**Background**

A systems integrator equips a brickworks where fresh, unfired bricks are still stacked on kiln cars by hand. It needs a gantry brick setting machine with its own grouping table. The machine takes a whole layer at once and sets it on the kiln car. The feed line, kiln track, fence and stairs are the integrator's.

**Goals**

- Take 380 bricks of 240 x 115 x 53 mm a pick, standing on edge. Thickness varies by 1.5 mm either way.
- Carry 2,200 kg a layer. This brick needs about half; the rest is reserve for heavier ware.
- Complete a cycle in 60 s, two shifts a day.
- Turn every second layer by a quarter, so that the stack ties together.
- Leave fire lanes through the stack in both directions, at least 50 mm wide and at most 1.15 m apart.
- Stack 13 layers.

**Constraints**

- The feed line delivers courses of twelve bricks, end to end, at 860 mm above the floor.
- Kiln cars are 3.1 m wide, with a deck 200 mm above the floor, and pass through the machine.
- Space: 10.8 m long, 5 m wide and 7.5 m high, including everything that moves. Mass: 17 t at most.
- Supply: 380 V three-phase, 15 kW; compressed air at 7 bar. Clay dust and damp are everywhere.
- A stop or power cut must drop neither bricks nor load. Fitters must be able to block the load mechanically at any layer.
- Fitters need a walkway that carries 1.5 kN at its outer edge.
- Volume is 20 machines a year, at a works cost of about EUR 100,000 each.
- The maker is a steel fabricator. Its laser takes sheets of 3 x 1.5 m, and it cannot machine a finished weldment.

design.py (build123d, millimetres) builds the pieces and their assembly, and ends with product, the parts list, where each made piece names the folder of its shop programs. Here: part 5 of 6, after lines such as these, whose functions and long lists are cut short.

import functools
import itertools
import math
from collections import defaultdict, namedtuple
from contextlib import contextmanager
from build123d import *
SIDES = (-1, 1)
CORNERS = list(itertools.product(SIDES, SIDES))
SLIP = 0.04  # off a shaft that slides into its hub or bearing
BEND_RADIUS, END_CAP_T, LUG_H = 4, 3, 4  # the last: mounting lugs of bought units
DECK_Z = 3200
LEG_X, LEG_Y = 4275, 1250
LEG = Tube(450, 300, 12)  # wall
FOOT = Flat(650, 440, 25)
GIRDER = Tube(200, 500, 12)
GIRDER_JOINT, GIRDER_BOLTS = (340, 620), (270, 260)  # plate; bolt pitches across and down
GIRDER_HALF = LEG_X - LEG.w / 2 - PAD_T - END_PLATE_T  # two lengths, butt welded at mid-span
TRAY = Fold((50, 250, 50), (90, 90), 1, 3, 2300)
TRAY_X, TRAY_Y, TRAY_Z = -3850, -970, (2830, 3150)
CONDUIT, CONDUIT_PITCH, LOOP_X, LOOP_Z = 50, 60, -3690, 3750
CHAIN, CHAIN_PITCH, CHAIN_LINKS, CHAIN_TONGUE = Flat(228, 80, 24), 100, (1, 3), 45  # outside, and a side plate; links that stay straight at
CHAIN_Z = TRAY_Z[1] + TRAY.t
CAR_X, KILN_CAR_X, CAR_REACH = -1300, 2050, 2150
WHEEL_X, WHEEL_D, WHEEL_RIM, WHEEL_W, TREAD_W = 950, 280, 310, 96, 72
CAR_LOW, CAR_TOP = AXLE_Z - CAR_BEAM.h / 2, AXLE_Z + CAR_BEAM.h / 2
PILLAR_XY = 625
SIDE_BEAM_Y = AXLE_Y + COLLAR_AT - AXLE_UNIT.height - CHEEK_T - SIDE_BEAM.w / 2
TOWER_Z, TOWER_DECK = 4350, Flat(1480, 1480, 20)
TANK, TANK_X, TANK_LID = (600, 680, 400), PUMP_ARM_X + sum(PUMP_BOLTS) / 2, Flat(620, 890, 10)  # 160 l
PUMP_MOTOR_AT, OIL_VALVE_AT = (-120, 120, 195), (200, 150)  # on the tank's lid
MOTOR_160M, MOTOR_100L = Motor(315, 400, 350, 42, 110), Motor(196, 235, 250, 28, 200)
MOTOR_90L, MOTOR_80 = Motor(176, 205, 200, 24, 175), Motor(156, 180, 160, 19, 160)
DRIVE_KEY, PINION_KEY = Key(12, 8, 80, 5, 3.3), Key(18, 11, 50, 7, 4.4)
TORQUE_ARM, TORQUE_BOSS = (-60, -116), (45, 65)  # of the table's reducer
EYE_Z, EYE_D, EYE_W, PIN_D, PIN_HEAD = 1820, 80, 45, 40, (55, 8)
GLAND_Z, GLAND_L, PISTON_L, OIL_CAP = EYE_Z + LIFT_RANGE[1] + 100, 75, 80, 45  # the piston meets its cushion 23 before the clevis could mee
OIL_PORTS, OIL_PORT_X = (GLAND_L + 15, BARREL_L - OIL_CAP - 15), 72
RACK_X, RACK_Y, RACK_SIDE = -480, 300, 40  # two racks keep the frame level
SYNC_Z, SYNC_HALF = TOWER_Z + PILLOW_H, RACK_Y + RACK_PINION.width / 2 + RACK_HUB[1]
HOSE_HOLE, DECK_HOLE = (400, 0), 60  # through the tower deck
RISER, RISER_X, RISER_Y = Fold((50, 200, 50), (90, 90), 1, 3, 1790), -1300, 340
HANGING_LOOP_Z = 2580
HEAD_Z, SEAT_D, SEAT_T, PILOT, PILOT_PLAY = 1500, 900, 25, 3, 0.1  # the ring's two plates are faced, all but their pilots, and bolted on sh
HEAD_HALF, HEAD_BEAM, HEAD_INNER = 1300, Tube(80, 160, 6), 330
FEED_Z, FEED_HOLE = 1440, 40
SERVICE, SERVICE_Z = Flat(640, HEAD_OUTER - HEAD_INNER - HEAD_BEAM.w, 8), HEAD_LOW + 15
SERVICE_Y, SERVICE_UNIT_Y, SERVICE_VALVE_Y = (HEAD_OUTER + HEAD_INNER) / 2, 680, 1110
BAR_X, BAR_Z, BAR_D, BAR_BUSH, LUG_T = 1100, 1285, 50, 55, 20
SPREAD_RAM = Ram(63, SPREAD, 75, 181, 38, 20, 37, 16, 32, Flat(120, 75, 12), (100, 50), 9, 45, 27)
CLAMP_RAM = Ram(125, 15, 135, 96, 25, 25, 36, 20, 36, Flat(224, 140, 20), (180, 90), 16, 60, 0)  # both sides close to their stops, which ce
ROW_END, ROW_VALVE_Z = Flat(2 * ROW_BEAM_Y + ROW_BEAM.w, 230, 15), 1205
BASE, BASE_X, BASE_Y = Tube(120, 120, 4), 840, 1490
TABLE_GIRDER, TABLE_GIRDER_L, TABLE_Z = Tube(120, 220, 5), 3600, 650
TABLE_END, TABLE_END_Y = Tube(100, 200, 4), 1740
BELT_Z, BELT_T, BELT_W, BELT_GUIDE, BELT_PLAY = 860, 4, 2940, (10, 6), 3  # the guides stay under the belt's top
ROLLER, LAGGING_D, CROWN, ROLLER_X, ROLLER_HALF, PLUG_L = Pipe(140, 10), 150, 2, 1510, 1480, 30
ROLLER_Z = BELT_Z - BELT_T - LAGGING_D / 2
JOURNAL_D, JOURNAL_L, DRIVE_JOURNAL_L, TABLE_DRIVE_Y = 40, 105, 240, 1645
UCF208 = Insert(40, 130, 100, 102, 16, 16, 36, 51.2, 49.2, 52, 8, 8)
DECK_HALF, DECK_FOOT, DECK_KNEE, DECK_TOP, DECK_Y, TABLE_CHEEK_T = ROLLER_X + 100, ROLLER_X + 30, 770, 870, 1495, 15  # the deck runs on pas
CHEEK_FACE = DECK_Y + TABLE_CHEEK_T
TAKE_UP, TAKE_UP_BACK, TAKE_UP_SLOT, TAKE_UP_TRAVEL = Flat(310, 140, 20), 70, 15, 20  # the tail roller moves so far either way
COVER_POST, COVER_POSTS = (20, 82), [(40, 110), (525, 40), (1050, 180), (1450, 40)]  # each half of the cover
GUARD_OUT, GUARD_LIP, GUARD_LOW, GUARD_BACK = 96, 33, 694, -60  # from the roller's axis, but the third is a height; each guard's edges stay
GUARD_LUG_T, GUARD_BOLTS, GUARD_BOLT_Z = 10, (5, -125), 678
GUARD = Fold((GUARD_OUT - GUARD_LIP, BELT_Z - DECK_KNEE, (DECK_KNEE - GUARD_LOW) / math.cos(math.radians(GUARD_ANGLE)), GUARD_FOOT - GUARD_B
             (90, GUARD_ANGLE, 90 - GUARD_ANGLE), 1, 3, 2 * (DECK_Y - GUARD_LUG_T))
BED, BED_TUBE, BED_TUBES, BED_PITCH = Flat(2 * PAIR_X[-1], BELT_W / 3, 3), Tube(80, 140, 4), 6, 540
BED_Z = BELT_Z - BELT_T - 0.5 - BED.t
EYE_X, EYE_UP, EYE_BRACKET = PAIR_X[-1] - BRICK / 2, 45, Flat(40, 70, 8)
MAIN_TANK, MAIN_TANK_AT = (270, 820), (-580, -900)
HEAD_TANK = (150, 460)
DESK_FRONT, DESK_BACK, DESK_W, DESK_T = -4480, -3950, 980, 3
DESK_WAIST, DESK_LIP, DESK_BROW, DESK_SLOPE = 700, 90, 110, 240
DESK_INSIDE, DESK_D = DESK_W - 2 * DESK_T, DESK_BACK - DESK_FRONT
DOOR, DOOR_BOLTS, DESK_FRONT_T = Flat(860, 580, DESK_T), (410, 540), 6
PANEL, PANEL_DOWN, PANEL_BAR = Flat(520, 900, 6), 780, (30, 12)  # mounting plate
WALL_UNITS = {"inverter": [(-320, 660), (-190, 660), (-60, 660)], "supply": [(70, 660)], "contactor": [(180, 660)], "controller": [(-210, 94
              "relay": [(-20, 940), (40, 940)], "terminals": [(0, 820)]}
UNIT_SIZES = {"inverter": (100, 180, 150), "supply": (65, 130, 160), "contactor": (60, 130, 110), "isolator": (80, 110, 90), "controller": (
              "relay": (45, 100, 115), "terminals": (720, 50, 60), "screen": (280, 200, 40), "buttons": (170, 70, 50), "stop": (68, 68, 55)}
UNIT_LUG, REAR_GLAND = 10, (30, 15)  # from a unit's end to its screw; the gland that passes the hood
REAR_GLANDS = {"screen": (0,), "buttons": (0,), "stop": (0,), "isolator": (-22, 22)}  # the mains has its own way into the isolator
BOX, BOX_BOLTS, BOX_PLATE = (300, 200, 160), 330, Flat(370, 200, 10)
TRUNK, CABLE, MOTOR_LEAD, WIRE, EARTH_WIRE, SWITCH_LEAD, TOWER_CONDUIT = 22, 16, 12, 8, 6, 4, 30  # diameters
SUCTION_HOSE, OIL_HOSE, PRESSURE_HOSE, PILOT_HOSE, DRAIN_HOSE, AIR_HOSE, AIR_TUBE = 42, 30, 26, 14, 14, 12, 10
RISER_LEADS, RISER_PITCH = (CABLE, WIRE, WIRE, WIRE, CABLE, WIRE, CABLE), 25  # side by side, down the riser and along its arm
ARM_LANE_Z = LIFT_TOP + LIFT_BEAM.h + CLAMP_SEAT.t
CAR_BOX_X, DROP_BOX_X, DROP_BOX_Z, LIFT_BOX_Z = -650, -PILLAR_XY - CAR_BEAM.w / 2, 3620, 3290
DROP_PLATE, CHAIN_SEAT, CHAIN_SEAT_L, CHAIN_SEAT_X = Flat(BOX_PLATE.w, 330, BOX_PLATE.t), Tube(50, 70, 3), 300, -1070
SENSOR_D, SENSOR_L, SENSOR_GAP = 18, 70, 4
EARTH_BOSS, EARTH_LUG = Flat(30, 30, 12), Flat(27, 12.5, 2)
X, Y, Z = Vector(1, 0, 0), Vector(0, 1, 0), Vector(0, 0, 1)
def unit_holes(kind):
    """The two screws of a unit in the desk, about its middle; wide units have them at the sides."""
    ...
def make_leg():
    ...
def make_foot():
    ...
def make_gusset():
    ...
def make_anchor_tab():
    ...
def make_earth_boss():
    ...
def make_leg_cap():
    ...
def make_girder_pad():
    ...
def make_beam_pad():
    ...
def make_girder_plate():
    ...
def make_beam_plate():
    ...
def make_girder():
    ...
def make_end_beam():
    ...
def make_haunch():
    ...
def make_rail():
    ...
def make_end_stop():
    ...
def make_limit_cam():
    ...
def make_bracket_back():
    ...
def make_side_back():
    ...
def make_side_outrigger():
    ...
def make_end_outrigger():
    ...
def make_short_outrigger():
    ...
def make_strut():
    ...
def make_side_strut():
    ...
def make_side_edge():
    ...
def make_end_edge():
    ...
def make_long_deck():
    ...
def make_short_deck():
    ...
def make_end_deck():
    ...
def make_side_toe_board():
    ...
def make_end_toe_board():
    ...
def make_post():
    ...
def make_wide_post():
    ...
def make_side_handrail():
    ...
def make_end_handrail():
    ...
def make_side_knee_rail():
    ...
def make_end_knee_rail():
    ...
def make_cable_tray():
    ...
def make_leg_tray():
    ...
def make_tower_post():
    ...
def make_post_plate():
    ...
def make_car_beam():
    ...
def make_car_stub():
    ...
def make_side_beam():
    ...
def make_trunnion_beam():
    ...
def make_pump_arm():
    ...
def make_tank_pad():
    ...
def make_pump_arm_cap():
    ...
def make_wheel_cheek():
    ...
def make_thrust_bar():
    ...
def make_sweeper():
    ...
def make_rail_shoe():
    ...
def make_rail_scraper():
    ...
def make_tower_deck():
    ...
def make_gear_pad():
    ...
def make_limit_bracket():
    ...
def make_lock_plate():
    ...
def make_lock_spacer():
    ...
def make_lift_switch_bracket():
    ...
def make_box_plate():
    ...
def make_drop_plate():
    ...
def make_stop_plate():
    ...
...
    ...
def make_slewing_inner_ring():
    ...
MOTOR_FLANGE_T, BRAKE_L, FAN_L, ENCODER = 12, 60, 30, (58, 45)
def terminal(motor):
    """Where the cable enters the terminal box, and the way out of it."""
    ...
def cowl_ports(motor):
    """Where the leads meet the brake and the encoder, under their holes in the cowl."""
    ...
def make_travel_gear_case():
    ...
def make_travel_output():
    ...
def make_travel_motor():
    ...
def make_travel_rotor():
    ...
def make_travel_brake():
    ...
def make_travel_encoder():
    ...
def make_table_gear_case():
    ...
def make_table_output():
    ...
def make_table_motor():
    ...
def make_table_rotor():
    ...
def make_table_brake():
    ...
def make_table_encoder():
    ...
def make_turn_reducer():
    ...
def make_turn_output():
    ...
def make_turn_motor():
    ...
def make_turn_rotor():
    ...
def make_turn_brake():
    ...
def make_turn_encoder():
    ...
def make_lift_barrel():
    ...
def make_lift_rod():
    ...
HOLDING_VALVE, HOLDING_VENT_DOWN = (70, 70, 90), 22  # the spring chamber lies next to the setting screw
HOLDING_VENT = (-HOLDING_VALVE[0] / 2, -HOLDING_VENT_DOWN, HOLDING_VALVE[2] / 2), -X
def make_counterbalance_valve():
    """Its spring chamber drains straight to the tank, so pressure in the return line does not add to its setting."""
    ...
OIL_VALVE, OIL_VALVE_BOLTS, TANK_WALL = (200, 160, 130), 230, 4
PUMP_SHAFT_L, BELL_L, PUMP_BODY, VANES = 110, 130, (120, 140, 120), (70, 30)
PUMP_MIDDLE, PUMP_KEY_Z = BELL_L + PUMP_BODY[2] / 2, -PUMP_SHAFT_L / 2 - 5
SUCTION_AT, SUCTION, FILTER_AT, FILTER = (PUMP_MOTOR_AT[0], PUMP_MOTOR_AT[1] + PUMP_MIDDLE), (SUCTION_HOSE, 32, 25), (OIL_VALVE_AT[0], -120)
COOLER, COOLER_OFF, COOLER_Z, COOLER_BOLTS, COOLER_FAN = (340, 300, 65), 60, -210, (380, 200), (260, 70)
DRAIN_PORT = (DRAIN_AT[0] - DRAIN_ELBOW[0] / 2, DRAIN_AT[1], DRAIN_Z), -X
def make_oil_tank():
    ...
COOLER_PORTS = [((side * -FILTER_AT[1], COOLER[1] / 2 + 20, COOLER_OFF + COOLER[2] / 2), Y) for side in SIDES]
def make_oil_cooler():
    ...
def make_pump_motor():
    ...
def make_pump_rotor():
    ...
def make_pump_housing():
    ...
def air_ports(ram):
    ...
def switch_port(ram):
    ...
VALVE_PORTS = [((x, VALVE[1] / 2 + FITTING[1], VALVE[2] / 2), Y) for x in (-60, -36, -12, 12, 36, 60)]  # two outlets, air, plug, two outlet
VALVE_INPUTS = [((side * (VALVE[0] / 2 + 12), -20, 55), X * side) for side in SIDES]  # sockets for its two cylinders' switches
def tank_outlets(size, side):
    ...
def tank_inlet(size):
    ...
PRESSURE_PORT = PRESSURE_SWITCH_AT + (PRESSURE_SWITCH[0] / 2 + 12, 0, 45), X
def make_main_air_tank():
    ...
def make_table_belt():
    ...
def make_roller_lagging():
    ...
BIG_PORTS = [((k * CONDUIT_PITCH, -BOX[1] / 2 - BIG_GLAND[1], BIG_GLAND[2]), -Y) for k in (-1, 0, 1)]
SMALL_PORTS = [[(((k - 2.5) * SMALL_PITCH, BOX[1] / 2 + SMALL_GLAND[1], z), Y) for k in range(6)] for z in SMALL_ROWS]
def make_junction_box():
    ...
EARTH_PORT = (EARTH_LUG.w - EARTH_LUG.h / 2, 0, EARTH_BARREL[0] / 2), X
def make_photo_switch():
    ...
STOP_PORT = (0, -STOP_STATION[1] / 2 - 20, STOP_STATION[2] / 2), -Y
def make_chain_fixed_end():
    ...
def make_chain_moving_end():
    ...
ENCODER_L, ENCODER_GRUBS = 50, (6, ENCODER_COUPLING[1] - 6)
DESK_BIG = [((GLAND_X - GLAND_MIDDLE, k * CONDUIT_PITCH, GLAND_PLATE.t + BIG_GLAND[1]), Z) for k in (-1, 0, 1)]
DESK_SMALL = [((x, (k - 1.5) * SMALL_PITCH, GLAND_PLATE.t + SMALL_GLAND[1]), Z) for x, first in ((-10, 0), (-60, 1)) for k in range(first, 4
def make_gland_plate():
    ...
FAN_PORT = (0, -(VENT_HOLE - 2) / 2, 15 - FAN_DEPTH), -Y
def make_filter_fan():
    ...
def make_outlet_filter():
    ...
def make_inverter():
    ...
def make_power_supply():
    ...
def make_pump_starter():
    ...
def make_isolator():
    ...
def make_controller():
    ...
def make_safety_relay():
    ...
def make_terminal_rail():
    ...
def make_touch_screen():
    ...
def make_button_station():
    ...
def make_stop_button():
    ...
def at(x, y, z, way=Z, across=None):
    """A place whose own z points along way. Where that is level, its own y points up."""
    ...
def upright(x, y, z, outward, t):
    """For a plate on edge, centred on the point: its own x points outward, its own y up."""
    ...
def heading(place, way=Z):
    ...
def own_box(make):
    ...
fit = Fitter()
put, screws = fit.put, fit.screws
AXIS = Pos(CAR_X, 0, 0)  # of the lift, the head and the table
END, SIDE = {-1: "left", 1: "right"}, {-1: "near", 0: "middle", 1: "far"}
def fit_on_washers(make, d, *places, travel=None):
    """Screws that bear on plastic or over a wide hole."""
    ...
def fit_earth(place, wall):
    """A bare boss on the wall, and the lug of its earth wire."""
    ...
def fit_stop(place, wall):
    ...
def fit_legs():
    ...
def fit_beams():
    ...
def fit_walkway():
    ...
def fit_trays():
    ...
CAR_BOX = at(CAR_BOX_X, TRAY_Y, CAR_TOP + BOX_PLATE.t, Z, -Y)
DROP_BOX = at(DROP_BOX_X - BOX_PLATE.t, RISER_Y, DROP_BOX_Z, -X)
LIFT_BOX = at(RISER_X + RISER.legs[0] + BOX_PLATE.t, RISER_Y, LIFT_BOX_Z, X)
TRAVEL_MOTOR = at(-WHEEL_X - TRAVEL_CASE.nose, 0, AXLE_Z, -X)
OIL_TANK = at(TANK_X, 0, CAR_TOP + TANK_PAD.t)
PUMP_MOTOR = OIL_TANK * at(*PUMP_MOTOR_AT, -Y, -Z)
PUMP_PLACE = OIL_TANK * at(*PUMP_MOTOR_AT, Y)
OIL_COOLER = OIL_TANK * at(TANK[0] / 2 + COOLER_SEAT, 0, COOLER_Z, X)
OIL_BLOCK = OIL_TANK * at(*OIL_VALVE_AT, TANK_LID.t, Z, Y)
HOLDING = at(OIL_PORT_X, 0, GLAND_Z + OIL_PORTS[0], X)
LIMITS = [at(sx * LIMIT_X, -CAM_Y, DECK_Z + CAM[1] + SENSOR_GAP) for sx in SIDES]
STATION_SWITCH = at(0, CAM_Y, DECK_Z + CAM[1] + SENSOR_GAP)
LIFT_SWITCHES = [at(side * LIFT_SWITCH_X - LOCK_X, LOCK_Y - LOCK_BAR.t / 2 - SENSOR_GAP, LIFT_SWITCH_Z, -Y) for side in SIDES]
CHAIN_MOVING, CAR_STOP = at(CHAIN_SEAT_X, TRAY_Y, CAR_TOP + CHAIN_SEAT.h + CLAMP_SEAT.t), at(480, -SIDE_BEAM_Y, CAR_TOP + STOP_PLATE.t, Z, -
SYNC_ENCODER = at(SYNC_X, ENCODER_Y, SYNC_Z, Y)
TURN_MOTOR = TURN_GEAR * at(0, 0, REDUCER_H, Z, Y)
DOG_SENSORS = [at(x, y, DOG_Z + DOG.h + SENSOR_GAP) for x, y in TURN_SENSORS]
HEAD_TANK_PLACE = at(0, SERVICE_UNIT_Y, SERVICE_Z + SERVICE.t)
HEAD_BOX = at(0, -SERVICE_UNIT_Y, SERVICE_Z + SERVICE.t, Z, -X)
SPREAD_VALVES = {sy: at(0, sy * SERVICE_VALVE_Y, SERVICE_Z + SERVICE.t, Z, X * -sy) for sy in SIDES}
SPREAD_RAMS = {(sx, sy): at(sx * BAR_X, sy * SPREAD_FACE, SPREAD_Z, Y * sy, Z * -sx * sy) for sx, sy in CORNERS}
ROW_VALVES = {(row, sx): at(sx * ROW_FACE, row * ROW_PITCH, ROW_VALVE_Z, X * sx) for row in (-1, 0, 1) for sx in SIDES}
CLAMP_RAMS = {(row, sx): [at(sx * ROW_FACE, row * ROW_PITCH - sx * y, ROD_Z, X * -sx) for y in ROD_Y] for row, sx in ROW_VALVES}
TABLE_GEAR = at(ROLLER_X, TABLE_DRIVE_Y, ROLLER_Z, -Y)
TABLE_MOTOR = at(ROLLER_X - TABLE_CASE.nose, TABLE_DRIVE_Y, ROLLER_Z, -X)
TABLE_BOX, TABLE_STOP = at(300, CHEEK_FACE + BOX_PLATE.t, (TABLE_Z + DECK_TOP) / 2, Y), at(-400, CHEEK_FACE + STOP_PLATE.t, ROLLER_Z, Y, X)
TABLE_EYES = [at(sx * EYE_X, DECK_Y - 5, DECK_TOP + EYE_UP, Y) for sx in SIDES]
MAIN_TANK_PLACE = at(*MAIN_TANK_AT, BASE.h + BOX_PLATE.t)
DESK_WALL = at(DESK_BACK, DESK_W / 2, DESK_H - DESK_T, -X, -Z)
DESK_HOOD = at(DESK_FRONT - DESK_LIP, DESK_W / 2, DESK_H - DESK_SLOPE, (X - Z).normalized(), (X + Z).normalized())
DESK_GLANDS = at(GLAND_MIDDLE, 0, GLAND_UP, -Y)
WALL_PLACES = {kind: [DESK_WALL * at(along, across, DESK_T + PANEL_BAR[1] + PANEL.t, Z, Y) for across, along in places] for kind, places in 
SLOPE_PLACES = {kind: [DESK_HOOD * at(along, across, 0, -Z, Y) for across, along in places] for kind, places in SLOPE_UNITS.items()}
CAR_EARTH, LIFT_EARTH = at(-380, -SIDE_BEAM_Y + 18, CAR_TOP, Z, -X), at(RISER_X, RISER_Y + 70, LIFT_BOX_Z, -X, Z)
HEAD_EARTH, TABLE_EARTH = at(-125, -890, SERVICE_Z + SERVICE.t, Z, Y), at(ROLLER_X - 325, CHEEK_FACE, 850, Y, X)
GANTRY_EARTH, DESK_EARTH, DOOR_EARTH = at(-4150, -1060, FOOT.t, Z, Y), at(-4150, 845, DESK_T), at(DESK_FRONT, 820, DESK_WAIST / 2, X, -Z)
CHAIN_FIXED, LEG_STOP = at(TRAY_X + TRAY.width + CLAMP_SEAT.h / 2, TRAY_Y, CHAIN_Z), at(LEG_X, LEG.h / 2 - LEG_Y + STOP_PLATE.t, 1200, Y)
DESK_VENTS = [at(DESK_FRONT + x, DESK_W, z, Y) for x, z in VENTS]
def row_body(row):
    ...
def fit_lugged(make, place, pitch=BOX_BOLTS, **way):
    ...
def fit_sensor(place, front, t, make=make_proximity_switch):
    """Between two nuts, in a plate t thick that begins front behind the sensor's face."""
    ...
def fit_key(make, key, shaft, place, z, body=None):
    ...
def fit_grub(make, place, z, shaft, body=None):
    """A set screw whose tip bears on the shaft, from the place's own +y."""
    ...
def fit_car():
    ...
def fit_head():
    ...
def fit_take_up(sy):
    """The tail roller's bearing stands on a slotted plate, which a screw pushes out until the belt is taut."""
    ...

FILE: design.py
def fit_roller(sx):
    body, ends = f"{END[sx]} roller", [at(sx * ROLLER_X, sy * ROLLER_HALF, ROLLER_Z, Y * sy, X) for sy in SIDES]
    with fit.group(body, X * sx, 200), fit.on(body):
        put(make_roller_tube, tube := at(sx * ROLLER_X, -ROLLER_HALF, ROLLER_Z, Y))
        put(make_roller_journal, *ends[:2 if sx < 0 else 1], weld=[make_roller_tube])
        if sx > 0:
            put(make_drive_journal, ends[1], weld=[make_roller_tube])
        put(make_roller_lagging, tube, travel=2 * ROLLER_HALF + DRIVE_JOURNAL_L, glue=[make_roller_tube])
    for sy in SIDES:
        if sx < 0:
            fit_take_up(sy)
        place = at(sx * ROLLER_X, sy * (CHEEK_FACE + TAKE_UP.t * (sx < 0)), ROLLER_Z, Y * sy)
        fit.unit([(make_roller_bearing_housing, place, None), (make_roller_bearing_ring, place, body)], Y * sy, DRIVE_JOURNAL_L)
        screws(make_roller_bearing_bolt, place * Pos(0, 0, UCF208.flange), ROLLER_BOLTS)
        fit_grub(make_small_set_screw, place, UCF208.height - UCF208.grub_end, JOURNAL_D - SLIP, body)
    if sx > 0:
        fit_key(make_drive_key, DRIVE_KEY, JOURNAL_D, ends[1], TABLE_DRIVE_Y - ROLLER_HALF, body)


def fit_table():
    with fit.group("table", Y, 4000), fit.on("gantry", AXIS):
        put(make_base_rail, *[at(sx * BASE_X, -BASE_Y - BASE.w / 2, BASE.h / 2, Y) for sx in SIDES])
        put(make_base_tie, *[at(BASE.w / 2 - BASE_X, y, BASE.h / 2, X) for y in (-BASE_Y, MAIN_TANK_AT[1], 0, BASE_Y)], way=Z, weld=[make_base_rail])
        put(make_base_cap, *[at(sx * BASE_X, sy * (BASE_Y + BASE.w / 2), BASE.h / 2, Y * sy) for sx, sy in CORNERS], weld=[make_base_rail])
        put(make_anchor_tab, *[at(sx * (BASE_X - BASE.w / 2), sy * (BASE_Y - 250), 0, Z, Y * sx) for sx, sy in CORNERS], weld=[make_base_rail])
        put(make_box_plate, MAIN_TANK_PLACE * Pos(0, 0, -BOX_PLATE.t), weld=[make_base_tie])
        fit_lugged(make_main_air_tank, MAIN_TANK_PLACE)
        put(make_table_leg, *[at(sx * BASE_X, k * BASE_Y, BASE.h) for sx in SIDES for k in (-1, 0, 1)], weld=[make_base_rail])
        put(make_table_girder, *[at(sx * BASE_X, -TABLE_GIRDER_L / 2, TABLE_Z - TABLE_GIRDER.h / 2, Y) for sx in SIDES], way=Z, weld=[make_table_leg])
        put(make_table_girder_cap, *[at(sx * BASE_X, sy * TABLE_GIRDER_L / 2, TABLE_Z - TABLE_GIRDER.h / 2, Y * sy) for sx, sy in CORNERS], weld=[make_table_girder])
        put(make_table_end, *[at(TABLE_GIRDER.w / 2 - BASE_X, sy * TABLE_END_Y, TABLE_Z - TABLE_GIRDER.h / 2, X) for sy in SIDES], way=Z, weld=[make_table_girder])
        cheeks = [make_table_cheek, make_tail_cheek]
        for make, sx in zip(cheeks, (1, -1)):
            put(make, *[upright(0, sy * (DECK_Y + TABLE_CHEEK_T / 2), TABLE_Z, X * sx, TABLE_CHEEK_T) for sy in SIDES], way=Z, weld=[make_table_girder, make_table_cheek])
        put(make_bed_tube, *[at((k - (BED_TUBES - 1) / 2) * BED_PITCH, -DECK_Y, BED_Z - BED_TUBE.h / 2, Y) for k in range(BED_TUBES)], way=Z, weld=cheeks)
        for k in (-1, 0, 1):
            put(make_slider_bed, at(0, k * BED.h, BED_Z), weld=[make_bed_tube])
        beside = BELT_W / 2 + BELT_PLAY + BELT_GUIDE[0] / 2
        put(make_belt_guide, *[at(-BED.w / 2, side * beside, BED_Z + BELT_GUIDE[1] / 2, X) for side in SIDES], way=Z, weld=[make_bed_tube])
        put(make_eye_bracket, *[at(sx * EYE_X, CHEEK_FACE, DECK_TOP, -Y) for sx in SIDES], way=Z, weld=cheeks)
        put(make_box_plate, TABLE_BOX * Pos(0, 0, -BOX_PLATE.t), weld=[make_table_cheek])
        fit_stop(TABLE_STOP, make_tail_cheek)
        posts = [at(sx * x, -CHEEK_FACE, TABLE_Z + z, -Y) for x, z in COVER_POSTS for sx in SIDES]
        put(make_cover_post, *posts, weld=cheeks)
        put(make_torque_post, at(ROLLER_X + TORQUE_ARM[0], CHEEK_FACE, ROLLER_Z + TORQUE_ARM[1], Y), weld=[make_table_cheek])
        fit_earth(TABLE_EARTH, make_table_cheek)
        for sx in SIDES:
            fit_roller(sx)
        fit.in_place("threaded", make_table_belt, at(0, 0, ROLLER_Z, Y))  # drawn round the rollers, and spliced to length there
        for sx in SIDES:
            with fit.group(f"{END[sx]} guard", X * sx):
                put(make_table_guard, at(sx * (ROLLER_X + GUARD_OUT), 0, BELT_Z, X * -sx, -Z))
                for sy in SIDES:
                    put(make_guard_lug, upright(sx * ROLLER_X, sy * (DECK_Y - GUARD_LUG_T / 2), ROLLER_Z, X * sx, GUARD_LUG_T), way=Y * sy, weld=[make_table_guard])
            fit_on_washers(make_flange_bolt, 12, *[at(sx * (ROLLER_X + x), sy * CHEEK_FACE, GUARD_BOLT_Z, Y * sy) for x in GUARD_BOLTS for sy in SIDES])
        for place in TABLE_EYES:
            fit_sensor(place, CHEEK_FACE - EYE_BRACKET.t - place.position.Y, EYE_BRACKET.t, make_photo_switch)
        fit.unit([(make_table_gear_case, TABLE_GEAR, None), (make_table_output, TABLE_GEAR, "right roller"), (make_table_rotor, TABLE_MOTOR, "table rotor"),
                  *[(make, TABLE_MOTOR, None) for make in (make_table_motor, make_table_brake, make_table_encoder)]], Y, 170)
        put(make_bearing_bolt, TABLE_GEAR * at(*TORQUE_ARM, TORQUE_BOSS[0], -Z))
        fit_lugged(make_junction_box, TABLE_BOX, way=Z, travel=300)
        for sx in SIDES:
            put(make_table_cover, upright(0, -CHEEK_FACE - COVER_POST[1] - GUARD.t / 2, TABLE_Z, X * sx, GUARD.t), way=-Y)
        put(make_box_screw, *[post * Pos(0, 0, COVER_POST[1] + GUARD.t) for post in posts])


def fit_desk():
    units = {"inverter": make_inverter, "supply": make_power_supply, "contactor": make_pump_starter, "isolator": make_isolator, "controller": make_controller, "relay": make_safety_relay,
             "terminals": make_terminal_rail, "screen": make_touch_screen, "buttons": make_button_station, "stop": make_stop_button}
    sides, front = [make_desk_side, make_desk_gland_side], at(DESK_FRONT, DESK_W / 2, 0, -X)
    with fit.group("desk", -X, 1000):
        put(make_desk_back, DESK_WALL)
        put(make_anchor_tab, *[at(DESK_BACK, DESK_W / 2 + sy * (DESK_W / 2 - 150), 0, Z, -Y) for sy in SIDES], weld=[make_desk_back])
        put(make_panel_bar, *[DESK_WALL * at(PANEL_DOWN - PANEL.w / 2, side * (PANEL.h - PANEL_BAR[0]) / 2, DESK_T + PANEL_BAR[1] / 2, X, Y) for side in SIDES], way=-X, weld=[make_desk_back])
        put(make_mounting_plate, DESK_WALL * at(PANEL_DOWN, 0, DESK_T + PANEL_BAR[1]), weld=[make_panel_bar])
        fit_earth(DESK_EARTH, make_desk_back)
        put(make_desk_side, at(DESK_FRONT, DESK_W, 0, -Y), way=Y, weld=[make_desk_back])
        put(make_desk_gland_side, at(DESK_FRONT, DESK_T, 0, -Y), weld=[make_desk_back])
        put(make_desk_front, front * Pos(0, 0, -DESK_FRONT_T), weld=[make_desk_back, *sides])
        put(make_desk_hood, DESK_HOOD, way=-1, weld=[make_desk_back, *sides])
        for make, place, holes in (*[(units[kind], place, unit_holes(kind)) for kind, (place,) in SLOPE_PLACES.items()], (make_gland_plate, DESK_GLANDS, GLAND_BOLTS),
                                   *[(make, place, VENT_HOLES) for make, place in zip((make_filter_fan, make_outlet_filter), DESK_VENTS)]):
            put(make, place)
            screws(make_hood_screw, place * Pos(0, 0, LUG_H), holes)
            for x, y in holes:
                if make is make_filter_fan:  # through the door, then along the fan
                    fit.step([fit.copy(make_desk_nut, place * at(x, y, -DESK_T, -Z), fit.body)], [Y * -200, X * -DESK_D], None)
                else:
                    put(make_desk_nut, place * at(x, y, -DESK_T, -Z))
        for kind, places in WALL_PLACES.items():
            put(units[kind], *places)
            put(make_desk_screw, *[place * Pos(x, y, LUG_H) for place in places for x, y in unit_holes(kind)])
        with fit.group("door", -X, 60):
            put(make_desk_door, front)
            fit_earth(DOOR_EARTH, make_desk_door)
        screws(make_door_screw, front * Pos(0, 0, DOOR.t), DOOR_HOLES)


# ---------------------------------------------------------------- Cables and hoses

# Every run is clamped or tied to its tray, arm or beam, and ends in a gland, plug or hose fitting; the ties and hose fittings are left out
AIR, EARTH = "#1f2f55 plastic", "#7fa832 plastic"
HOSE_LANES, HOSE_Z = (430, 485, 390), 90  # oil hoses across the car; their ports up the valve block
RISER_LANE = RISER_X + 25
CLEVIS_LANES, CLEVIS_OVER, CLEVIS_UNDER = (-430, -390), EYE_Z + 100, EYE_Z - 120
AIR_LANE, SIGNAL_LANE, LANE_PITCH, AIR_LANE_Z, SIGNAL_LANE_Z = 730, 900, 30, HEAD_Z + 8, HEAD_Z + 24
SLACK_BEND, FLOOR_LANE, DESK_LANES = 200, -3780, {"screen": -125, "buttons": 127, "stop": 235, "isolator": 320}
_ = None


def port(place, point=(0, 0, 0), way=Z):
    return (place * Pos(point)).position, heading(place, way)


def ports(place, outlets):
    return [port(place, *outlet) for outlet in outlets]


def lead(d, body, start, *corners, finish="black rubber", frame=AXIS):
    """A cable from the port start round the corners to the port that comes last. In a corner, _ keeps the value before it
    and ... takes the end's. A body's name hands the cable over to that body in the next bend; a number is the radius from there on."""
    *corners, (end, facing) = corners
    points, bodies, bends, bend = [start[0]], [body], [0], 4 * d
    for corner in corners:
        if isinstance(corner, str):
            body = corner
        elif isinstance(corner, (int, float)):
            bend = corner
        else:
            points.append(Vector(*[kept if v is None else last if v is ... else v for v, kept, last in zip(corner, points[-1], end)]))
            bodies.append(body)
            bends.append(bend)
    points.append(end)
    through, rooms = [(bodies[0], *start)], [(b - a).length / (1 if k in (0, len(points) - 2) else 2) for k, (a, b) in enumerate(itertools.pairwise(points))]
    for k in range(1, len(points) - 1):
        before, after = (points[k] - points[k - 1]).normalized(), (points[k + 1] - points[k]).normalized()
        reach = min(bends[k] * math.tan(math.radians(before.get_angle(after)) / 2), *rooms[k - 1:k + 1])
        through += [(bodies[k - 1], points[k] - before * reach, before), (bodies[k], points[k] + after * reach, after)]
    through.append((body, end, -facing))
    through = [spot for spot, following in zip(through, through[1:]) if (spot[1] - following[1]).length > 1] + through[-1:]
    return {"d": d, "finish": finish, "through": [[name, [round(v, 1) for v in point + frame.position], [round(v, 3) for v in way]] for name, point, way in through]}


def sensor_plug(place):
    return port(place, (0, 0, SENSOR_L))


def earth_lug(place):
    return port(place * Pos(0, 0, EARTH_BOSS.t), *EARTH_PORT)


def motor_ports(place, motor):
    return ports(place, [terminal(motor), *cowl_ports(motor)])


def desk_leads():
    inside = functools.partial(lead, frame=Location())
    rail, (rail_w, rail_h, depth), rail_down = WALL_PLACES["terminals"][0], UNIT_SIZES["terminals"], WALL_UNITS["terminals"][0][1]
    under, over = (lambda across, side=side: port(rail, (across, side * rail_h / 2, depth / 2), Y * side) for side in SIDES)
    rear = lambda kind, k: port(SLOPE_PLACES[kind][0], (0, REAR_GLANDS[kind][k], -REAR_GLAND[1]), -Z)
    for kind, places in WALL_PLACES.items():
        for place, (across, down) in zip(places, WALL_UNITS[kind]) if kind != "terminals" else ():
            side, d = 1 if down < rail_down else -1, {"contactor": CABLE, "inverter": MOTOR_LEAD}.get(kind, WIRE)
            for u in (-14, 14):  # in and out
                yield inside(d, "gantry", port(place, (u, -side * UNIT_SIZES[kind][1] / 2, depth / 2), Y * -side), (over if side > 0 else under)(across + u))
    for kind, across in DESK_LANES.items():
        start = rear(kind, -1)
        yield inside(TRUNK if kind == "isolator" else WIRE, "gantry", start, start[0] + start[1] * 150, (..., ..., DESK_WAIST), over(across))
    big, small = ([port(DESK_GLANDS, (x, y, 0), -Z) for (x, y, _z), _way in glands] for glands in (DESK_BIG, DESK_SMALL))
    duct, mains = Vector(small[0][0].X, -110, 0), rear("isolator", 0)
    behind = mains[0] + mains[1] * 130
    yield inside(TRUNK, "gantry", (duct, Z), (_, _, small[0][0].Z), (_, behind.Y, _), (behind.X, _, _), behind, mains)  # from the duct in the floor, straight to the isolator
    for gland, across, d in ((big[1], 260, TRUNK), (small[1], 190, CABLE), (small[4], 100, WIRE), (small[5], 130, MOTOR_LEAD), (small[6], 160, WIRE)):  # power, table motor, gate, table, stop
        yield inside(d, "gantry", gland, (_, under(across)[0].Y - 200, _), (..., ..., _), under(across))
    yield inside(EARTH_WIRE, "gantry", small[3], (_, under(310)[0].Y - 60, _), (..., ..., _), under(310), finish=EARTH)
    yield inside(EARTH_WIRE, "gantry", earth_lug(DESK_EARTH), (..., _, _), under(-355), finish=EARTH)
    yield inside(EARTH_WIRE, "gantry", earth_lug(DOOR_EARTH), (_, _, 60), (..., DESK_W - 70, _), (_, _, ...), port(rail, (-rail_w / 2, 0, depth / 2), -X), finish=EARTH)
    yield inside(WIRE, "gantry", big[2], (_, 30, _), (..., 100, ...), port(rail, (rail_w / 2, 0, depth / 2), X))  # signals
    yield inside(AIR_HOSE, "gantry", small[2], (_, 55, _), (..., _, ...), big[0], finish=AIR)
    yield inside(SWITCH_LEAD, "gantry", port(DESK_VENTS[0], *FAN_PORT), (_, _, 290), (DESK_BACK - 220, ..., _), (_, _, over(0)[0].Z + 22), (..., _, _), over(-350))


def floor_leads():
    outside = functools.partial(lead, frame=Location())
    _mains, motor, air, earth, gate, table, stop = ports(DESK_GLANDS, DESK_SMALL)
    yield outside(EARTH_WIRE, "gantry", earth, (_, -300, _), (..., _, EARTH_WIRE / 2), (_, -900, _), (_, -980, ...), earth_lug(GANTRY_EARTH), finish=EARTH)
    yield lead(EARTH_WIRE, "gantry", port(TABLE_MOTOR, (MOTOR_80.d / 4, TABLE_EARTH.position.Z - ROLLER_Z, MOTOR_80.length / 2), X), (_, ..., _), earth_lug(TABLE_EARTH), finish=EARTH)
    yield outside(CABLE, "gantry", motor, (_, -170, _), (_, _, CABLE / 2), (FLOOR_LANE, _, _), (_, TABLE_DRIVE_Y + 130, _), (..., _, _), (_, _, BELT_Z + 120), (_, ..., _),
                  port(AXIS * TABLE_MOTOR, *terminal(MOTOR_80)))
    outlet, inlet = ports(AXIS * MAIN_TANK_PLACE, [tank_outlets(MAIN_TANK, -1)[-1], tank_inlet(MAIN_TANK)])
    yield outside(CABLE, "gantry", air, (_, -230, _), (_, _, CABLE / 2), (FLOOR_LANE + 60, _, _), (_, ..., _), (CAR_X - BASE_X - 200, _, _), (_, _, ...), outlet, finish=AIR)
    yield outside(CABLE, "gantry", inlet, (_, inlet[0].Y - 70, _), (Vector(inlet[0].X, inlet[0].Y - 70, 0), Z), finish=AIR)  # plant air
    yield outside(WIRE, "gantry", gate, (_, -70, _), (Vector(gate[0].X, -70, 0), Z))  # by the duct to the gate switch of the plant's fence
    yield outside(MOTOR_LEAD, "gantry", table, (_, -200, _), (_, _, MOTOR_LEAD / 2), (FLOOR_LANE + 30, _, _), (_, ..., _), (..., _, _), port(AXIS * TABLE_BOX, *BIG_PORTS[1]))
    leg, past, below, girder = LEG_X - LEG.w / 2 - WIRE / 2, GIRDER_HALF - 30, DECK_Z - GIRDER_JOINT[1] - 30, DECK_Z - GIRDER.h - WIRE / 2
    yield outside(WIRE, "gantry", stop, (_, -260, _), (_, _, WIRE / 2), (_, -780, _), (FOOT.w / 2 - LEG_X + 30, -960, _), (_, -LEG_Y, _), (_, _, FOOT.t + 45), (-leg, _, _), (_, _, below), (-past, _, _),
                  (_, _, girder), (past, _, _), (_, _, below), (leg, _, _), (_, _, LEG_STOP.position.Z - 150), (_, ..., _), (..., _, _), port(LEG_STOP, *STOP_PORT))


def table_leads():
    near, far = (ports(TABLE_BOX, row) for row in SMALL_PORTS)
    lane = DECK_TOP + EYE_UP
    for start, end, up in zip(far[1::-1], motor_ports(TABLE_MOTOR, MOTOR_80)[1:], (40, 20)):
        yield lead(WIRE, "gantry", start, (_, _, lane + up), (..., ..., _), end)
    for start, place in zip(near[::-5], TABLE_EYES):
        yield lead(WIRE, "gantry", start, (_, _, lane), (place.position.X / 2, CHEEK_FACE + 85, _), (..., _, _), sensor_plug(place))
    yield lead(WIRE, "gantry", near[4], (_, _, lane + 40), (..., ..., _), port(TABLE_STOP, *STOP_PORT))


def conduits():
    """Air, power and signals, side by side: up the leg, along the girder, through the energy chain to the car, and down the hanging loop to the lifting frame.
     The hanging loop's bottom follows the lift at half speed."""
    low, high = TRAY_Z[0] + TRAY.t + CONDUIT / 2, CHAIN_Z + CHAIN.h / 2
    tips = [(place, own_box(make).min.X) for place, make in ((CHAIN_FIXED, make_chain_fixed_end), (AXIS * CHAIN_MOVING, make_chain_moving_end))]
    arch = lambda out: ((LOOP_Z - high) / 2 + out, (LOOP_X - out, _, _), (_, _, LOOP_Z + out), "car", (LOOP_X + LOOP_Z - high + out, _, _), (CAR_X + CHAIN_SEAT_X + tips[1][1] - 70, _, ...))
    for start, end in zip(ports(DESK_GLANDS, DESK_BIG), reversed(ports(AXIS * CAR_BOX, BIG_PORTS))):
        yield lead(CONDUIT, "gantry", start, (high - low) / 2, (_, ..., _), (_, _, low), (CHAIN_FIXED.position.X + CHAIN_TONGUE + (high - low) / 2, _, _), (_, _, high), *arch(0), end, frame=Location())
    for side, edge in CORNERS:
        out = edge * (CHAIN.h - CHAIN.t) / 2
        start, end = (port(place, (x + 3, side * (CHAIN.w - CHAIN.t) / 2, CHAIN.h / 2 + up), -X) for (place, x), up in zip(tips, (-out, out)))
        yield lead(CHAIN.t, "gantry", start, *arch(out), end, finish="black plastic", frame=Location())
    for start, end in zip(reversed(ports(DROP_BOX, BIG_PORTS)), ports(LIFT_BOX, BIG_PORTS)):
        yield lead(CONDUIT, "car", start, (_, _, HANGING_LOOP_Z), "lift", (..., _, _), end)


def car_leads():
    low, high = (ports(CAR_BOX, row) for row in SMALL_PORTS)
    near, far = (ports(DROP_BOX, row) for row in SMALL_PORTS)
    over = DROP_BOX_Z + 270
    for k, (d, finish) in enumerate(((TRUNK, "black rubber"), (CABLE, "black rubber"), (CABLE, AIR))):
        yield lead(d, "car", high[k], (RACK_X + 70 + 40 * k, _, _), (_, ..., _), (_, _, over), (..., _, _), far[k], finish=finish)
    for start, place in zip(low[:3:-1], LIMITS):
        yield lead(WIRE, "car", start, (..., _, _), (_, ..., _), sensor_plug(place))
    yield lead(EARTH_WIRE, "car", low[3], earth_lug(CAR_EARTH), finish=EARTH)
    beyond, pump = TANK_X + TANK_LID.w / 2, port(PUMP_MOTOR, *terminal(MOTOR_160M))
    yield lead(TRUNK, "car", low[0], (beyond + 40, _, _), (_, ..., ...), pump)
    yield lead(WIRE, "car", low[1], (beyond + 80, _, _), (_, ..., pump[0].Z + 80), (..., _, _), port(OIL_BLOCK, (0, 0, OIL_VALVE[2] + 80)))
    yield lead(WIRE, "car", low[2], (..., _, _), (_, -COOLER_FAN[0], _), (_, _, ...), port(OIL_COOLER, (-COOLER_FAN[0] / 2, 0, COOLER_OFF + COOLER[2] + COOLER_FAN[1] / 2), -X))
    for k, (d, end) in enumerate(zip((CABLE, WIRE, WIRE), motor_ports(TRAVEL_MOTOR, MOTOR_100L))):
        yield lead(d, "car", far[5 - k] if k < 2 else near[4], (_, _, over - 70 + 30 * k), (-WHEEL_X, -40 * (1 - k) + 60, _), (..., ..., _), end)
    beside = -TOWER_DECK.w / 2 - TOWER_CONDUIT / 2 - 5
    yield lead(TOWER_CONDUIT, "car", high[3], (high[3][0].X + 130, _, _), (_, _, CAR_TOP + 320), (beside, -PILLAR_XY - 140, _), (_, -PILLAR_XY - 60, CAR_TOP + 560), (_, _, SYNC_Z + 60),
               (beside + 60, -PILLAR_XY + 280, SYNC_Z - 30), (_, ..., ...), port(SYNC_ENCODER, (ENCODER[0] / 2, 0, ENCODER_L - 15), X))  # the lift encoder's, up the tower post
    yield lead(WIRE, "car", high[4], (CAR_STOP.position.X - 220, _, _), (CAR_STOP.position.X - 110, ..., ...), port(CAR_STOP, *STOP_PORT))
    yield lead(WIRE, "car", near[0], (_, _, over - 70), (_, PILLAR_XY + 150, _), (_, SIDE_BEAM_Y, CAR_TOP + WIRE), (..., _, _), (_, ..., _), sensor_plug(STATION_SWITCH))
    for start, place in zip(near[2:0:-1], LIFT_SWITCHES):
        yield lead(WIRE, "car", start, (_, _, over + 50), (..., place.position.Y - SENSOR_L - 60, _), (_, _, ...), sensor_plug(place))


def oil_hoses():
    """Tank, pump, valve block, cylinder, and back through the cooler and the filter. The counterbalance valve has a drain of its own."""
    beside = lambda along, up: port(OIL_BLOCK, (along, -OIL_VALVE[1] / 2, up), -Y)
    cooled, hot = ports(OIL_COOLER, COOLER_PORTS)
    yield lead(SUCTION_HOSE, "car", port(OIL_TANK, (*SUCTION_AT, SUCTION[2])), port(PUMP_PLACE, (0, -PUMP_BODY[1] / 2, PUMP_MIDDLE), -Y))
    yield lead(PRESSURE_HOSE, "car", port(PUMP_PLACE, (-PUMP_BODY[0] / 2, 0, PUMP_MIDDLE), -X), (hot[0].X, _, _), (_, ..., ...), beside(55, 40))
    yield lead(OIL_HOSE, "car", beside(hot[0].Y - OIL_VALVE_AT[1], HOSE_Z), (..., _, _), hot)
    yield lead(OIL_HOSE, "car", cooled, (_, _, ...), port(OIL_TANK, (FILTER_AT[0] + FILTER[0] / 2, FILTER_AT[1], HOSE_Z), X))
    yield lead(PILOT_HOSE, "car", port(OIL_BLOCK, (OIL_VALVE[0] / 2, 0, 35), X), (_, HOSE_LANES[2], _), (..., _, _), (_, _, ...), port(HOLDING, (HOLDING_VALVE[0] / 2, 0, HOLDING_VALVE[2] / 2), X))
    cap, rod = (port(OIL_BLOCK, (OIL_VALVE[0] / 2, side * 45, HOSE_Z), X) for side in (1, -1))
    yield lead(OIL_HOSE, "car", cap, (_, HOSE_LANES[0], _), (HOSE_HOLE[0], _, _), (_, HOSE_HOLE[1], _), (_, _, ...), port(at(OIL_PORT_X, 0, GLAND_Z + OIL_PORTS[1], X)))
    yield lead(OIL_HOSE, "car", rod, (_, HOSE_LANES[1], _), (HOSE_HOLE[0] - 80, _, _), (_, _, ...), (_, ..., _), port(HOLDING, (0, 0, HOLDING_VALVE[2])))
    yield lead(DRAIN_HOSE, "car", port(HOLDING, *HOLDING_VENT), (_, ..., _), (_, _, ...), port(OIL_TANK, *DRAIN_PORT))

def lift_leads():
    near, far = (ports(LIFT_BOX, row) for row in SMALL_PORTS)

    def down_the_riser(lane, *corners, **more):
        start, y, d = (far, near)[lane % 2][lane // 2 + 1], RISER_Y + riser_lane(lane), RISER_LEADS[lane]
        return lead(d, "lift", start, (_, _, start[0].Z + (90, 40)[lane % 2]), (RISER_LANE, y, _), (_, _, ARM_LANE_Z + d / 2), *corners, **more)

    for lane, end in enumerate(motor_ports(TURN_MOTOR, MOTOR_90L)):
        yield down_the_riser(lane, (-PILLAR_XY + (lane - 1) * LANE_PITCH, _, _), (_, end[0].Y + 35 * (lane > 1) - 35 * (lane == 1), _), (_, ..., ...), end)
    for lane, place in zip((5, 3), DOG_SENSORS):
        yield down_the_riser(lane, (place.position.X - 90, _, _), (..., ..., _), sensor_plug(place))
    yield lead(EARTH_WIRE, "lift", near[5], (_, _, near[5][0].Z + 50), (..., _, _), (_, _, near[5][0].Z), (_, ..., LIFT_BOX_Z + 60), earth_lug(LIFT_EARTH), finish=EARTH)
    box, tank = port(HEAD_BOX, *BIG_PORTS[1]), port(HEAD_TANK_PLACE, *tank_inlet(HEAD_TANK))
    for lane, x, sy, ending, finish in ((4, CLEVIS_LANES[0], -1, [(_, -HEAD_INNER - 60, _), (_, box[0].Y + 40, ...), box], "black rubber"), (6, CLEVIS_LANES[1], 1, [tank], AIR)):
        yield down_the_riser(lane, (x, _, _), (_, _, CLEVIS_OVER), (_, sy * 10, _), (_, _, CLEVIS_UNDER), (0, _, _), "head", (_, _, FEED_Z), *ending, finish=finish)


def head_leads():
    low, high = (ports(HEAD_BOX, row) for row in SMALL_PORTS)
    air = {sx: ports(HEAD_TANK_PLACE, tank_outlets(HEAD_TANK, sx)) for sx in SIDES}
    spread = {sy: ports(place, VALVE_PORTS) for sy, place in SPREAD_VALVES.items()}
    rise, turn = SERVICE.w / 2, SERVICE_VALVE_Y - 100
    for (row, sx), place in ROW_VALVES.items():
        valve, body = ports(place, VALVE_PORTS), row_body(row)
        yield lead(AIR_HOSE, "head", air[sx][row + 1 + (sx < 0)], (sx * rise / 2, _, _), (sx * rise, _, AIR_LANE_Z), (sx * (AIR_LANE + (row + 2) * LANE_PITCH), _, _), (_, ..., _),
                   body, SLACK_BEND, (..., _, _), valve[2], finish=AIR)
        start = high[1 - row if sx > 0 else row + 4]
        yield lead(WIRE, "head", start, (_, start[0].Y - 60 + 20 * row, _), (sx * rise, _, SIGNAL_LANE_Z), (sx * (SIGNAL_LANE - (row - 1) * LANE_PITCH), _, _), (_, ..., _),
                   body, SLACK_BEND, (..., _, _), valve[3])
        for ram, outlets, socket in zip(CLAMP_RAMS[row, sx], (valve[:2], valve[:3:-1]), ports(place, VALVE_INPUTS)):
            yield lead(SWITCH_LEAD, body, port(ram, *switch_port(CLAMP_RAM)), (_, _, ROW_VALVE_Z + 5), socket[0] + socket[1] * 40, socket)
            for up, start, end in zip((45, 75), outlets, ports(ram, air_ports(CLAMP_RAM))):
                yield lead(AIR_TUBE, body, start, (_, _, start[0].Z + up), (..., ..., _), end, finish=AIR)
    for (sx, sy), ram in SPREAD_RAMS.items():
        outlets, socket = spread[sy][:2] if sx * sy > 0 else spread[sy][:3:-1], port(SPREAD_VALVES[sy], *VALVE_INPUTS[sx * sy < 0])
        yield lead(SWITCH_LEAD, "head", port(ram, *switch_port(SPREAD_RAM)), (sx * (BAR_X - 100), _, _), (_, ..., _), (sx * rise, _, ...), socket)
        for k, (start, end) in enumerate(zip(outlets, ports(ram, air_ports(SPREAD_RAM)))):
            yield lead(AIR_TUBE, "head", start, (_, sy * (turn - 25 * k), _), (sx * (BAR_X - 140 - 40 * k), _, ...), (_, ..., _), end, finish=AIR)
    yield lead(AIR_HOSE, "head", air[-1][0], (-rise / 2, _, _), (-rise, _, AIR_LANE_Z), (-AIR_LANE, _, _), (_, 70 - turn, _), (-rise, _, ...), (..., _, _), spread[-1][2], finish=AIR)
    yield lead(AIR_HOSE, "head", air[1][3], (rise / 2, _, _), (_, turn - 55, _), (..., _, ...), spread[1][2], finish=AIR)
    yield lead(EARTH_WIRE, "head", low[5], earth_lug(HEAD_EARTH), finish=EARTH)
    yield lead(WIRE, "head", low[2], (_, 130 - turn, _), (..., -turn, ...), spread[-1][3])
    yield lead(WIRE, "head", low[1], (_, 160 - turn, _), (AIR_LANE - LANE_PITCH, _, _), (_, -SERVICE_UNIT_Y, _), (_, -HEAD_INNER - 150, SIGNAL_LANE_Z), (_, turn - 80, _), (rise, _, ...), (..., _, _), spread[1][3])
    yield lead(WIRE, "head", low[0], (_, 175 - turn, _), (AIR_LANE - 2 * LANE_PITCH, _, _), (_, -SERVICE_UNIT_Y, _), (_, -HEAD_INNER - 150, SIGNAL_LANE_Z), (_, ..., _), (rise, _, ...),
               port(HEAD_TANK_PLACE, *PRESSURE_PORT))


def wiring():
    return [cable for leads in (desk_leads, floor_leads, table_leads, conduits, car_leads, oil_hoses, lift_leads, head_leads) for cable in leads()]


if __name__ == "__main__":
    for stage in (fit_legs, fit_beams, fit_walkway, fit_trays, fit_car, fit_head, fit_table, fit_desk):
        stage()
    assembly = Compound(children=[
        *fit.copies(make_leg),  # Leg
        *fit.copies(make_foot),  # Foot
        *fit.copies(make_gusset),  # Gusset
        *fit.copies(make_anchor_tab),  # Anchor tab
        *fit.copies(make_earth_boss),  # Earth boss
        *fit.copies(make_leg_cap),  # Leg cap
        *fit.copies(make_girder_pad),  # Girder pad
        *fit.copies(make_beam_pad),  # Beam pad
        *fit.copies(make_girder_plate),  # Girder plate
        *fit.copies(make_beam_plate),  # Beam plate
        *fit.copies(make_girder),  # Girder
        *fit.copies(make_end_beam),  # End beam
        *fit.copies(make_haunch),  # Haunch
        *fit.copies(make_rail),  # Rail
        *fit.copies(make_end_stop),  # End stop
        *fit.copies(make_limit_cam),  # Limit cam
        *fit.copies(make_bracket_back),  # Bracket back
        *fit.copies(make_side_back),  # Side back
        *fit.copies(make_side_outrigger),  # Side outrigger
        *fit.copies(make_end_outrigger),  # End outrigger
        *fit.copies(make_short_outrigger),  # Short outrigger
        *fit.copies(make_strut),  # Strut
        *fit.copies(make_side_strut),  # Side strut
        *fit.copies(make_side_edge),  # Side edge
        *fit.copies(make_end_edge),  # End edge
        *fit.copies(make_long_deck),  # Long deck
        *fit.copies(make_short_deck),  # Short deck
        *fit.copies(make_end_deck),  # End deck
        *fit.copies(make_side_toe_board),  # Side toe board
        *fit.copies(make_end_toe_board),  # End toe board
        *fit.copies(make_post),  # Post
        *fit.copies(make_wide_post),  # Wide post
        *fit.copies(make_side_handrail),  # Side handrail
        *fit.copies(make_end_handrail),  # End handrail
        *fit.copies(make_side_knee_rail),  # Side knee rail
        *fit.copies(make_end_knee_rail),  # End knee rail
        *fit.copies(make_cable_tray),  # Cable tray
        *fit.copies(make_leg_tray),  # Leg tray
        *fit.copies(make_tower_post),  # Tower post
        *fit.copies(make_post_plate),  # Post plate
        *fit.copies(make_car_beam),  # Car beam
        *fit.copies(make_car_stub),  # Car stub
        *fit.copies(make_side_beam),  # Side beam
        *fit.copies(make_trunnion_beam),  # Trunnion beam
        *fit.copies(make_pump_arm),  # Pump arm
        *fit.copies(make_tank_pad),  # Tank pad
        *fit.copies(make_pump_arm_cap),  # Pump arm cap
        *fit.copies(make_wheel_cheek),  # Wheel cheek
        *fit.copies(make_thrust_bar),  # Thrust bar
        *fit.copies(make_sweeper),  # Sweeper
        *fit.copies(make_rail_shoe),  # Rail shoe
        *fit.copies(make_rail_scraper),  # Rail scraper
        *fit.copies(make_tower_deck),  # Tower deck
        *fit.copies(make_gear_pad),  # Gear pad
        *fit.copies(make_limit_bracket),  # Limit bracket
        *fit.copies(make_lock_plate),  # Lock plate
        *fit.copies(make_lock_spacer),  # Lock spacer
        *fit.copies(make_lift_switch_bracket),  # Lift switch bracket
        *fit.copies(make_box_plate),  # Box plate
        *fit.copies(make_drop_plate),  # Drop plate
        *fit.copies(make_stop_plate),  # Stop plate
        *fit.copies(make_chain_seat),  # Chain seat
        *fit.copies(make_wheel),  # Wheel
        *fit.copies(make_axle),  # Axle
        *fit.copies(make_centre_shaft),  # Centre shaft
        *fit.copies(make_coupling_hub),  # Coupling hub
        *fit.copies(make_torque_tube),  # Torque tube
        *fit.copies(make_tube_flange),  # Tube flange
        *fit.copies(make_end_washer),  # End washer
        *fit.copies(make_guide_housing),  # Guide housing
        *fit.copies(make_guide_bush),  # Guide bush
        *fit.copies(make_trunnion_block),  # Trunnion block
        *fit.copies(make_rack_shoe),  # Rack shoe
        *fit.copies(make_sync_shaft),  # Sync shaft
        *fit.copies(make_rack_pinion),  # Rack pinion
        *fit.copies(make_lift_plate),  # Lift plate
        *fit.copies(make_swivel_plate),  # Swivel plate
        *fit.copies(make_ring_shim),  # Ring shim
        *fit.copies(make_lift_beam),  # Lift beam
        *fit.copies(make_lift_arm),  # Lift arm
        *fit.copies(make_riser),  # Riser
        *fit.copies(make_clamp_seat),  # Clamp seat
        *fit.copies(make_cable_clamp),  # Cable clamp
        *fit.copies(make_clevis_plate),  # Clevis plate
        *fit.copies(make_lift_pin),  # Lift pin
        *fit.copies(make_lock_pin),  # Lock pin
        *fit.copies(make_pillar_socket),  # Pillar socket
        *fit.copies(make_crown_collar),  # Crown collar
        *fit.copies(make_pillar),  # Pillar
        *fit.copies(make_crown_corner),  # Crown corner
        *fit.copies(make_crown_side),  # Crown side
        *fit.copies(make_crown_diagonal),  # Crown diagonal
        *fit.copies(make_crown_spoke),  # Crown spoke
        *fit.copies(make_rack_lug),  # Rack lug
        *fit.copies(make_rack),  # Rack
        *fit.copies(make_lock_bar),  # Lock bar
        *fit.copies(make_pinion_guard),  # Pinion guard
        *fit.copies(make_turn_lug),  # Turn lug
        *fit.copies(make_turn_pinion),  # Turn pinion
        *fit.copies(make_head_face_beam),  # Head face beam
        *fit.copies(make_head_beam_cap),  # Head beam cap
        *fit.copies(make_head_side_beam),  # Head side beam
        *fit.copies(make_head_main_beam),  # Head main beam
        *fit.copies(make_head_tie),  # Head tie
        *fit.copies(make_ring_pad),  # Ring pad
        *fit.copies(make_ring_plate),  # Ring plate
        *fit.copies(make_turn_dog),  # Turn dog
        *fit.copies(make_bar_lug),  # Bar lug
        *fit.copies(make_hanger),  # Hanger
        *fit.copies(make_push_hanger),  # Push hanger
        *fit.copies(make_bush_flange),  # Bush flange
        *fit.copies(make_spread_bar),  # Spread bar
        *fit.copies(make_spread_bracket),  # Spread bracket
        *fit.copies(make_spread_gusset),  # Spread gusset
        *fit.copies(make_service_plate),  # Service plate
        *fit.copies(make_row_beam),  # Row beam
        *fit.copies(make_row_tie),  # Row tie
        *fit.copies(make_row_end),  # Row end
        *fit.copies(make_saddle_bar),  # Saddle bar
        *fit.copies(make_saddle),  # Saddle
        *fit.copies(make_rod_head),  # Rod head
        *fit.copies(make_plate_sleeve),  # Plate sleeve
        *fit.copies(make_block_sleeve),  # Block sleeve
        *fit.copies(make_clamp_plate),  # Clamp plate
        *fit.copies(make_clamp_pad),  # Clamp pad
        *fit.copies(make_base_rail),  # Base rail
        *fit.copies(make_base_cap),  # Base cap
        *fit.copies(make_base_tie),  # Base tie
        *fit.copies(make_table_leg),  # Table leg
        *fit.copies(make_table_girder),  # Table girder
        *fit.copies(make_table_girder_cap),  # Table girder cap
        *fit.copies(make_table_end),  # Table end
        *fit.copies(make_table_cheek),  # Table cheek
        *fit.copies(make_tail_cheek),  # Tail cheek
        *fit.copies(make_take_up_plate),  # Take up plate
        *fit.copies(make_jack_block),  # Jack block
        *fit.copies(make_torque_post),  # Torque post
        *fit.copies(make_cover_post),  # Cover post
        *fit.copies(make_table_cover),  # Table cover
        *fit.copies(make_table_guard),  # Table guard
        *fit.copies(make_guard_lug),  # Guard lug
        *fit.copies(make_eye_bracket),  # Eye bracket
        *fit.copies(make_bed_tube),  # Bed tube
        *fit.copies(make_slider_bed),  # Slider bed
        *fit.copies(make_belt_guide),  # Belt guide
        *fit.copies(make_roller_tube),  # Roller tube
        *fit.copies(make_roller_journal),  # Roller journal
        *fit.copies(make_drive_journal),  # Drive journal
        *fit.copies(make_desk_side),  # Desk side
        *fit.copies(make_desk_gland_side),  # Desk gland side
        *fit.copies(make_desk_hood),  # Desk hood
        *fit.copies(make_desk_back),  # Desk back
        *fit.copies(make_panel_bar),  # Panel bar
        *fit.copies(make_mounting_plate),  # Mounting plate
        *fit.copies(make_desk_front),  # Desk front
        *fit.copies(make_desk_door),  # Desk door
        *fit.copies(make_frame_bolt),  # Frame bolt
        *fit.copies(make_seat_bolt),  # Seat bolt
        *fit.copies(make_pull_rod),  # Pull rod
        *fit.copies(make_bearing_bolt),  # Bearing bolt
        *fit.copies(make_trunnion_bolt),  # Trunnion bolt
        *fit.copies(make_bell_bolt),  # Bell bolt
        *fit.copies(make_mounting_bolt),  # Mounting bolt
        *fit.copies(make_roller_bearing_bolt),  # Roller bearing bolt
        *fit.copies(make_guide_bolt),  # Guide bolt
        *fit.copies(make_take_up_bolt),  # Take up bolt
        *fit.copies(make_flange_bolt),  # Flange bolt
        *fit.copies(make_short_bolt),  # Short bolt
        *fit.copies(make_jack_screw),  # Jack screw
        *fit.copies(make_outer_ring_screw),  # Outer ring screw
        *fit.copies(make_inner_ring_screw),  # Inner ring screw
        *fit.copies(make_spread_cylinder_screw),  # Spread cylinder screw
        *fit.copies(make_shoe_screw),  # Shoe screw
        *fit.copies(make_saddle_screw),  # Saddle screw
        *fit.copies(make_box_screw),  # Box screw
        *fit.copies(make_desk_screw),  # Desk screw
        *fit.copies(make_hood_screw),  # Hood screw
        *fit.copies(make_door_screw),  # Door screw
        *fit.copies(make_hub_set_screw),  # Hub set screw
        *fit.copies(make_collar_set_screw),  # Collar set screw
        *fit.copies(make_small_set_screw),  # Small set screw
        *fit.copies(make_encoder_set_screw),  # Encoder set screw
        *fit.copies(make_rod_nut),  # Rod nut
        *fit.copies(make_piston_nut),  # Piston nut
        *fit.copies(make_bell_nut),  # Bell nut
        *fit.copies(make_pack_nut),  # Pack nut
        *fit.copies(make_jack_nut),  # Jack nut
        *fit.copies(make_desk_nut),  # Desk nut
        *fit.copies(make_thick_washer),  # Thick washer
        *fit.copies(make_pack_washer),  # Pack washer
        *fit.copies(make_plain_washer),  # Plain washer
        *fit.copies(make_large_washer),  # Large washer
        *fit.copies(make_sensor_nut),  # Sensor nut
        *fit.copies(make_axle_key),  # Axle key
        *fit.copies(make_pinion_key),  # Pinion key
        *fit.copies(make_drive_key),  # Drive key
        *fit.copies(make_pillar_pin),  # Pillar pin
        *fit.copies(make_pinion_pin),  # Pinion pin
        *fit.copies(make_coupling_pin),  # Coupling pin
        *fit.copies(make_coupling_bush),  # Coupling bush
        *fit.copies(make_grease_nipple),  # Grease nipple
        *fit.copies(make_set_collar),  # Set collar
        *fit.copies(make_pillar_plug),  # Pillar plug
        *fit.copies(make_cable_bush),  # Cable bush
        *fit.copies(make_deck_grommet),  # Deck grommet
        *fit.copies(make_travel_buffer),  # Travel buffer
        *fit.copies(make_turn_buffer),  # Turn buffer
        *fit.copies(make_axle_bearing_housing),  # Axle bearing housing
        *fit.copies(make_axle_bearing_ring),  # Axle bearing ring
        *fit.copies(make_roller_bearing_housing),  # Roller bearing housing
        *fit.copies(make_roller_bearing_ring),  # Roller bearing ring
        *fit.copies(make_pillow_block_housing),  # Pillow block housing
        *fit.copies(make_pillow_block_ring),  # Pillow block ring
        *fit.copies(make_pillar_wiper),  # Pillar wiper
        *fit.copies(make_hanger_bush),  # Hanger bush
        *fit.copies(make_slewing_outer_ring),  # Slewing outer ring
        *fit.copies(make_slewing_inner_ring),  # Slewing inner ring
        *fit.copies(make_travel_gear_case),  # Travel gear case
        *fit.copies(make_travel_output),  # Travel output
        *fit.copies(make_travel_motor),  # Travel motor
        *fit.copies(make_travel_rotor),  # Travel rotor
        *fit.copies(make_travel_brake),  # Travel brake
        *fit.copies(make_travel_encoder),  # Travel encoder
        *fit.copies(make_table_gear_case),  # Table gear case
        *fit.copies(make_table_output),  # Table output
        *fit.copies(make_table_motor),  # Table motor
        *fit.copies(make_table_rotor),  # Table rotor
        *fit.copies(make_table_brake),  # Table brake
        *fit.copies(make_table_encoder),  # Table encoder
        *fit.copies(make_turn_reducer),  # Turn reducer
        *fit.copies(make_turn_output),  # Turn output
        *fit.copies(make_turn_motor),  # Turn motor
        *fit.copies(make_turn_rotor),  # Turn rotor
        *fit.copies(make_turn_brake),  # Turn brake
        *fit.copies(make_turn_encoder),  # Turn encoder
        *fit.copies(make_lift_barrel),  # Lift barrel
        *fit.copies(make_lift_rod),  # Lift rod
        *fit.copies(make_counterbalance_valve),  # Counterbalance valve
        *fit.copies(make_oil_tank),  # Oil tank
        *fit.copies(make_oil_cooler),  # Oil cooler
        *fit.copies(make_pump_motor),  # Pump motor
        *fit.copies(make_pump_rotor),  # Pump rotor
        *fit.copies(make_pump_housing),  # Pump housing
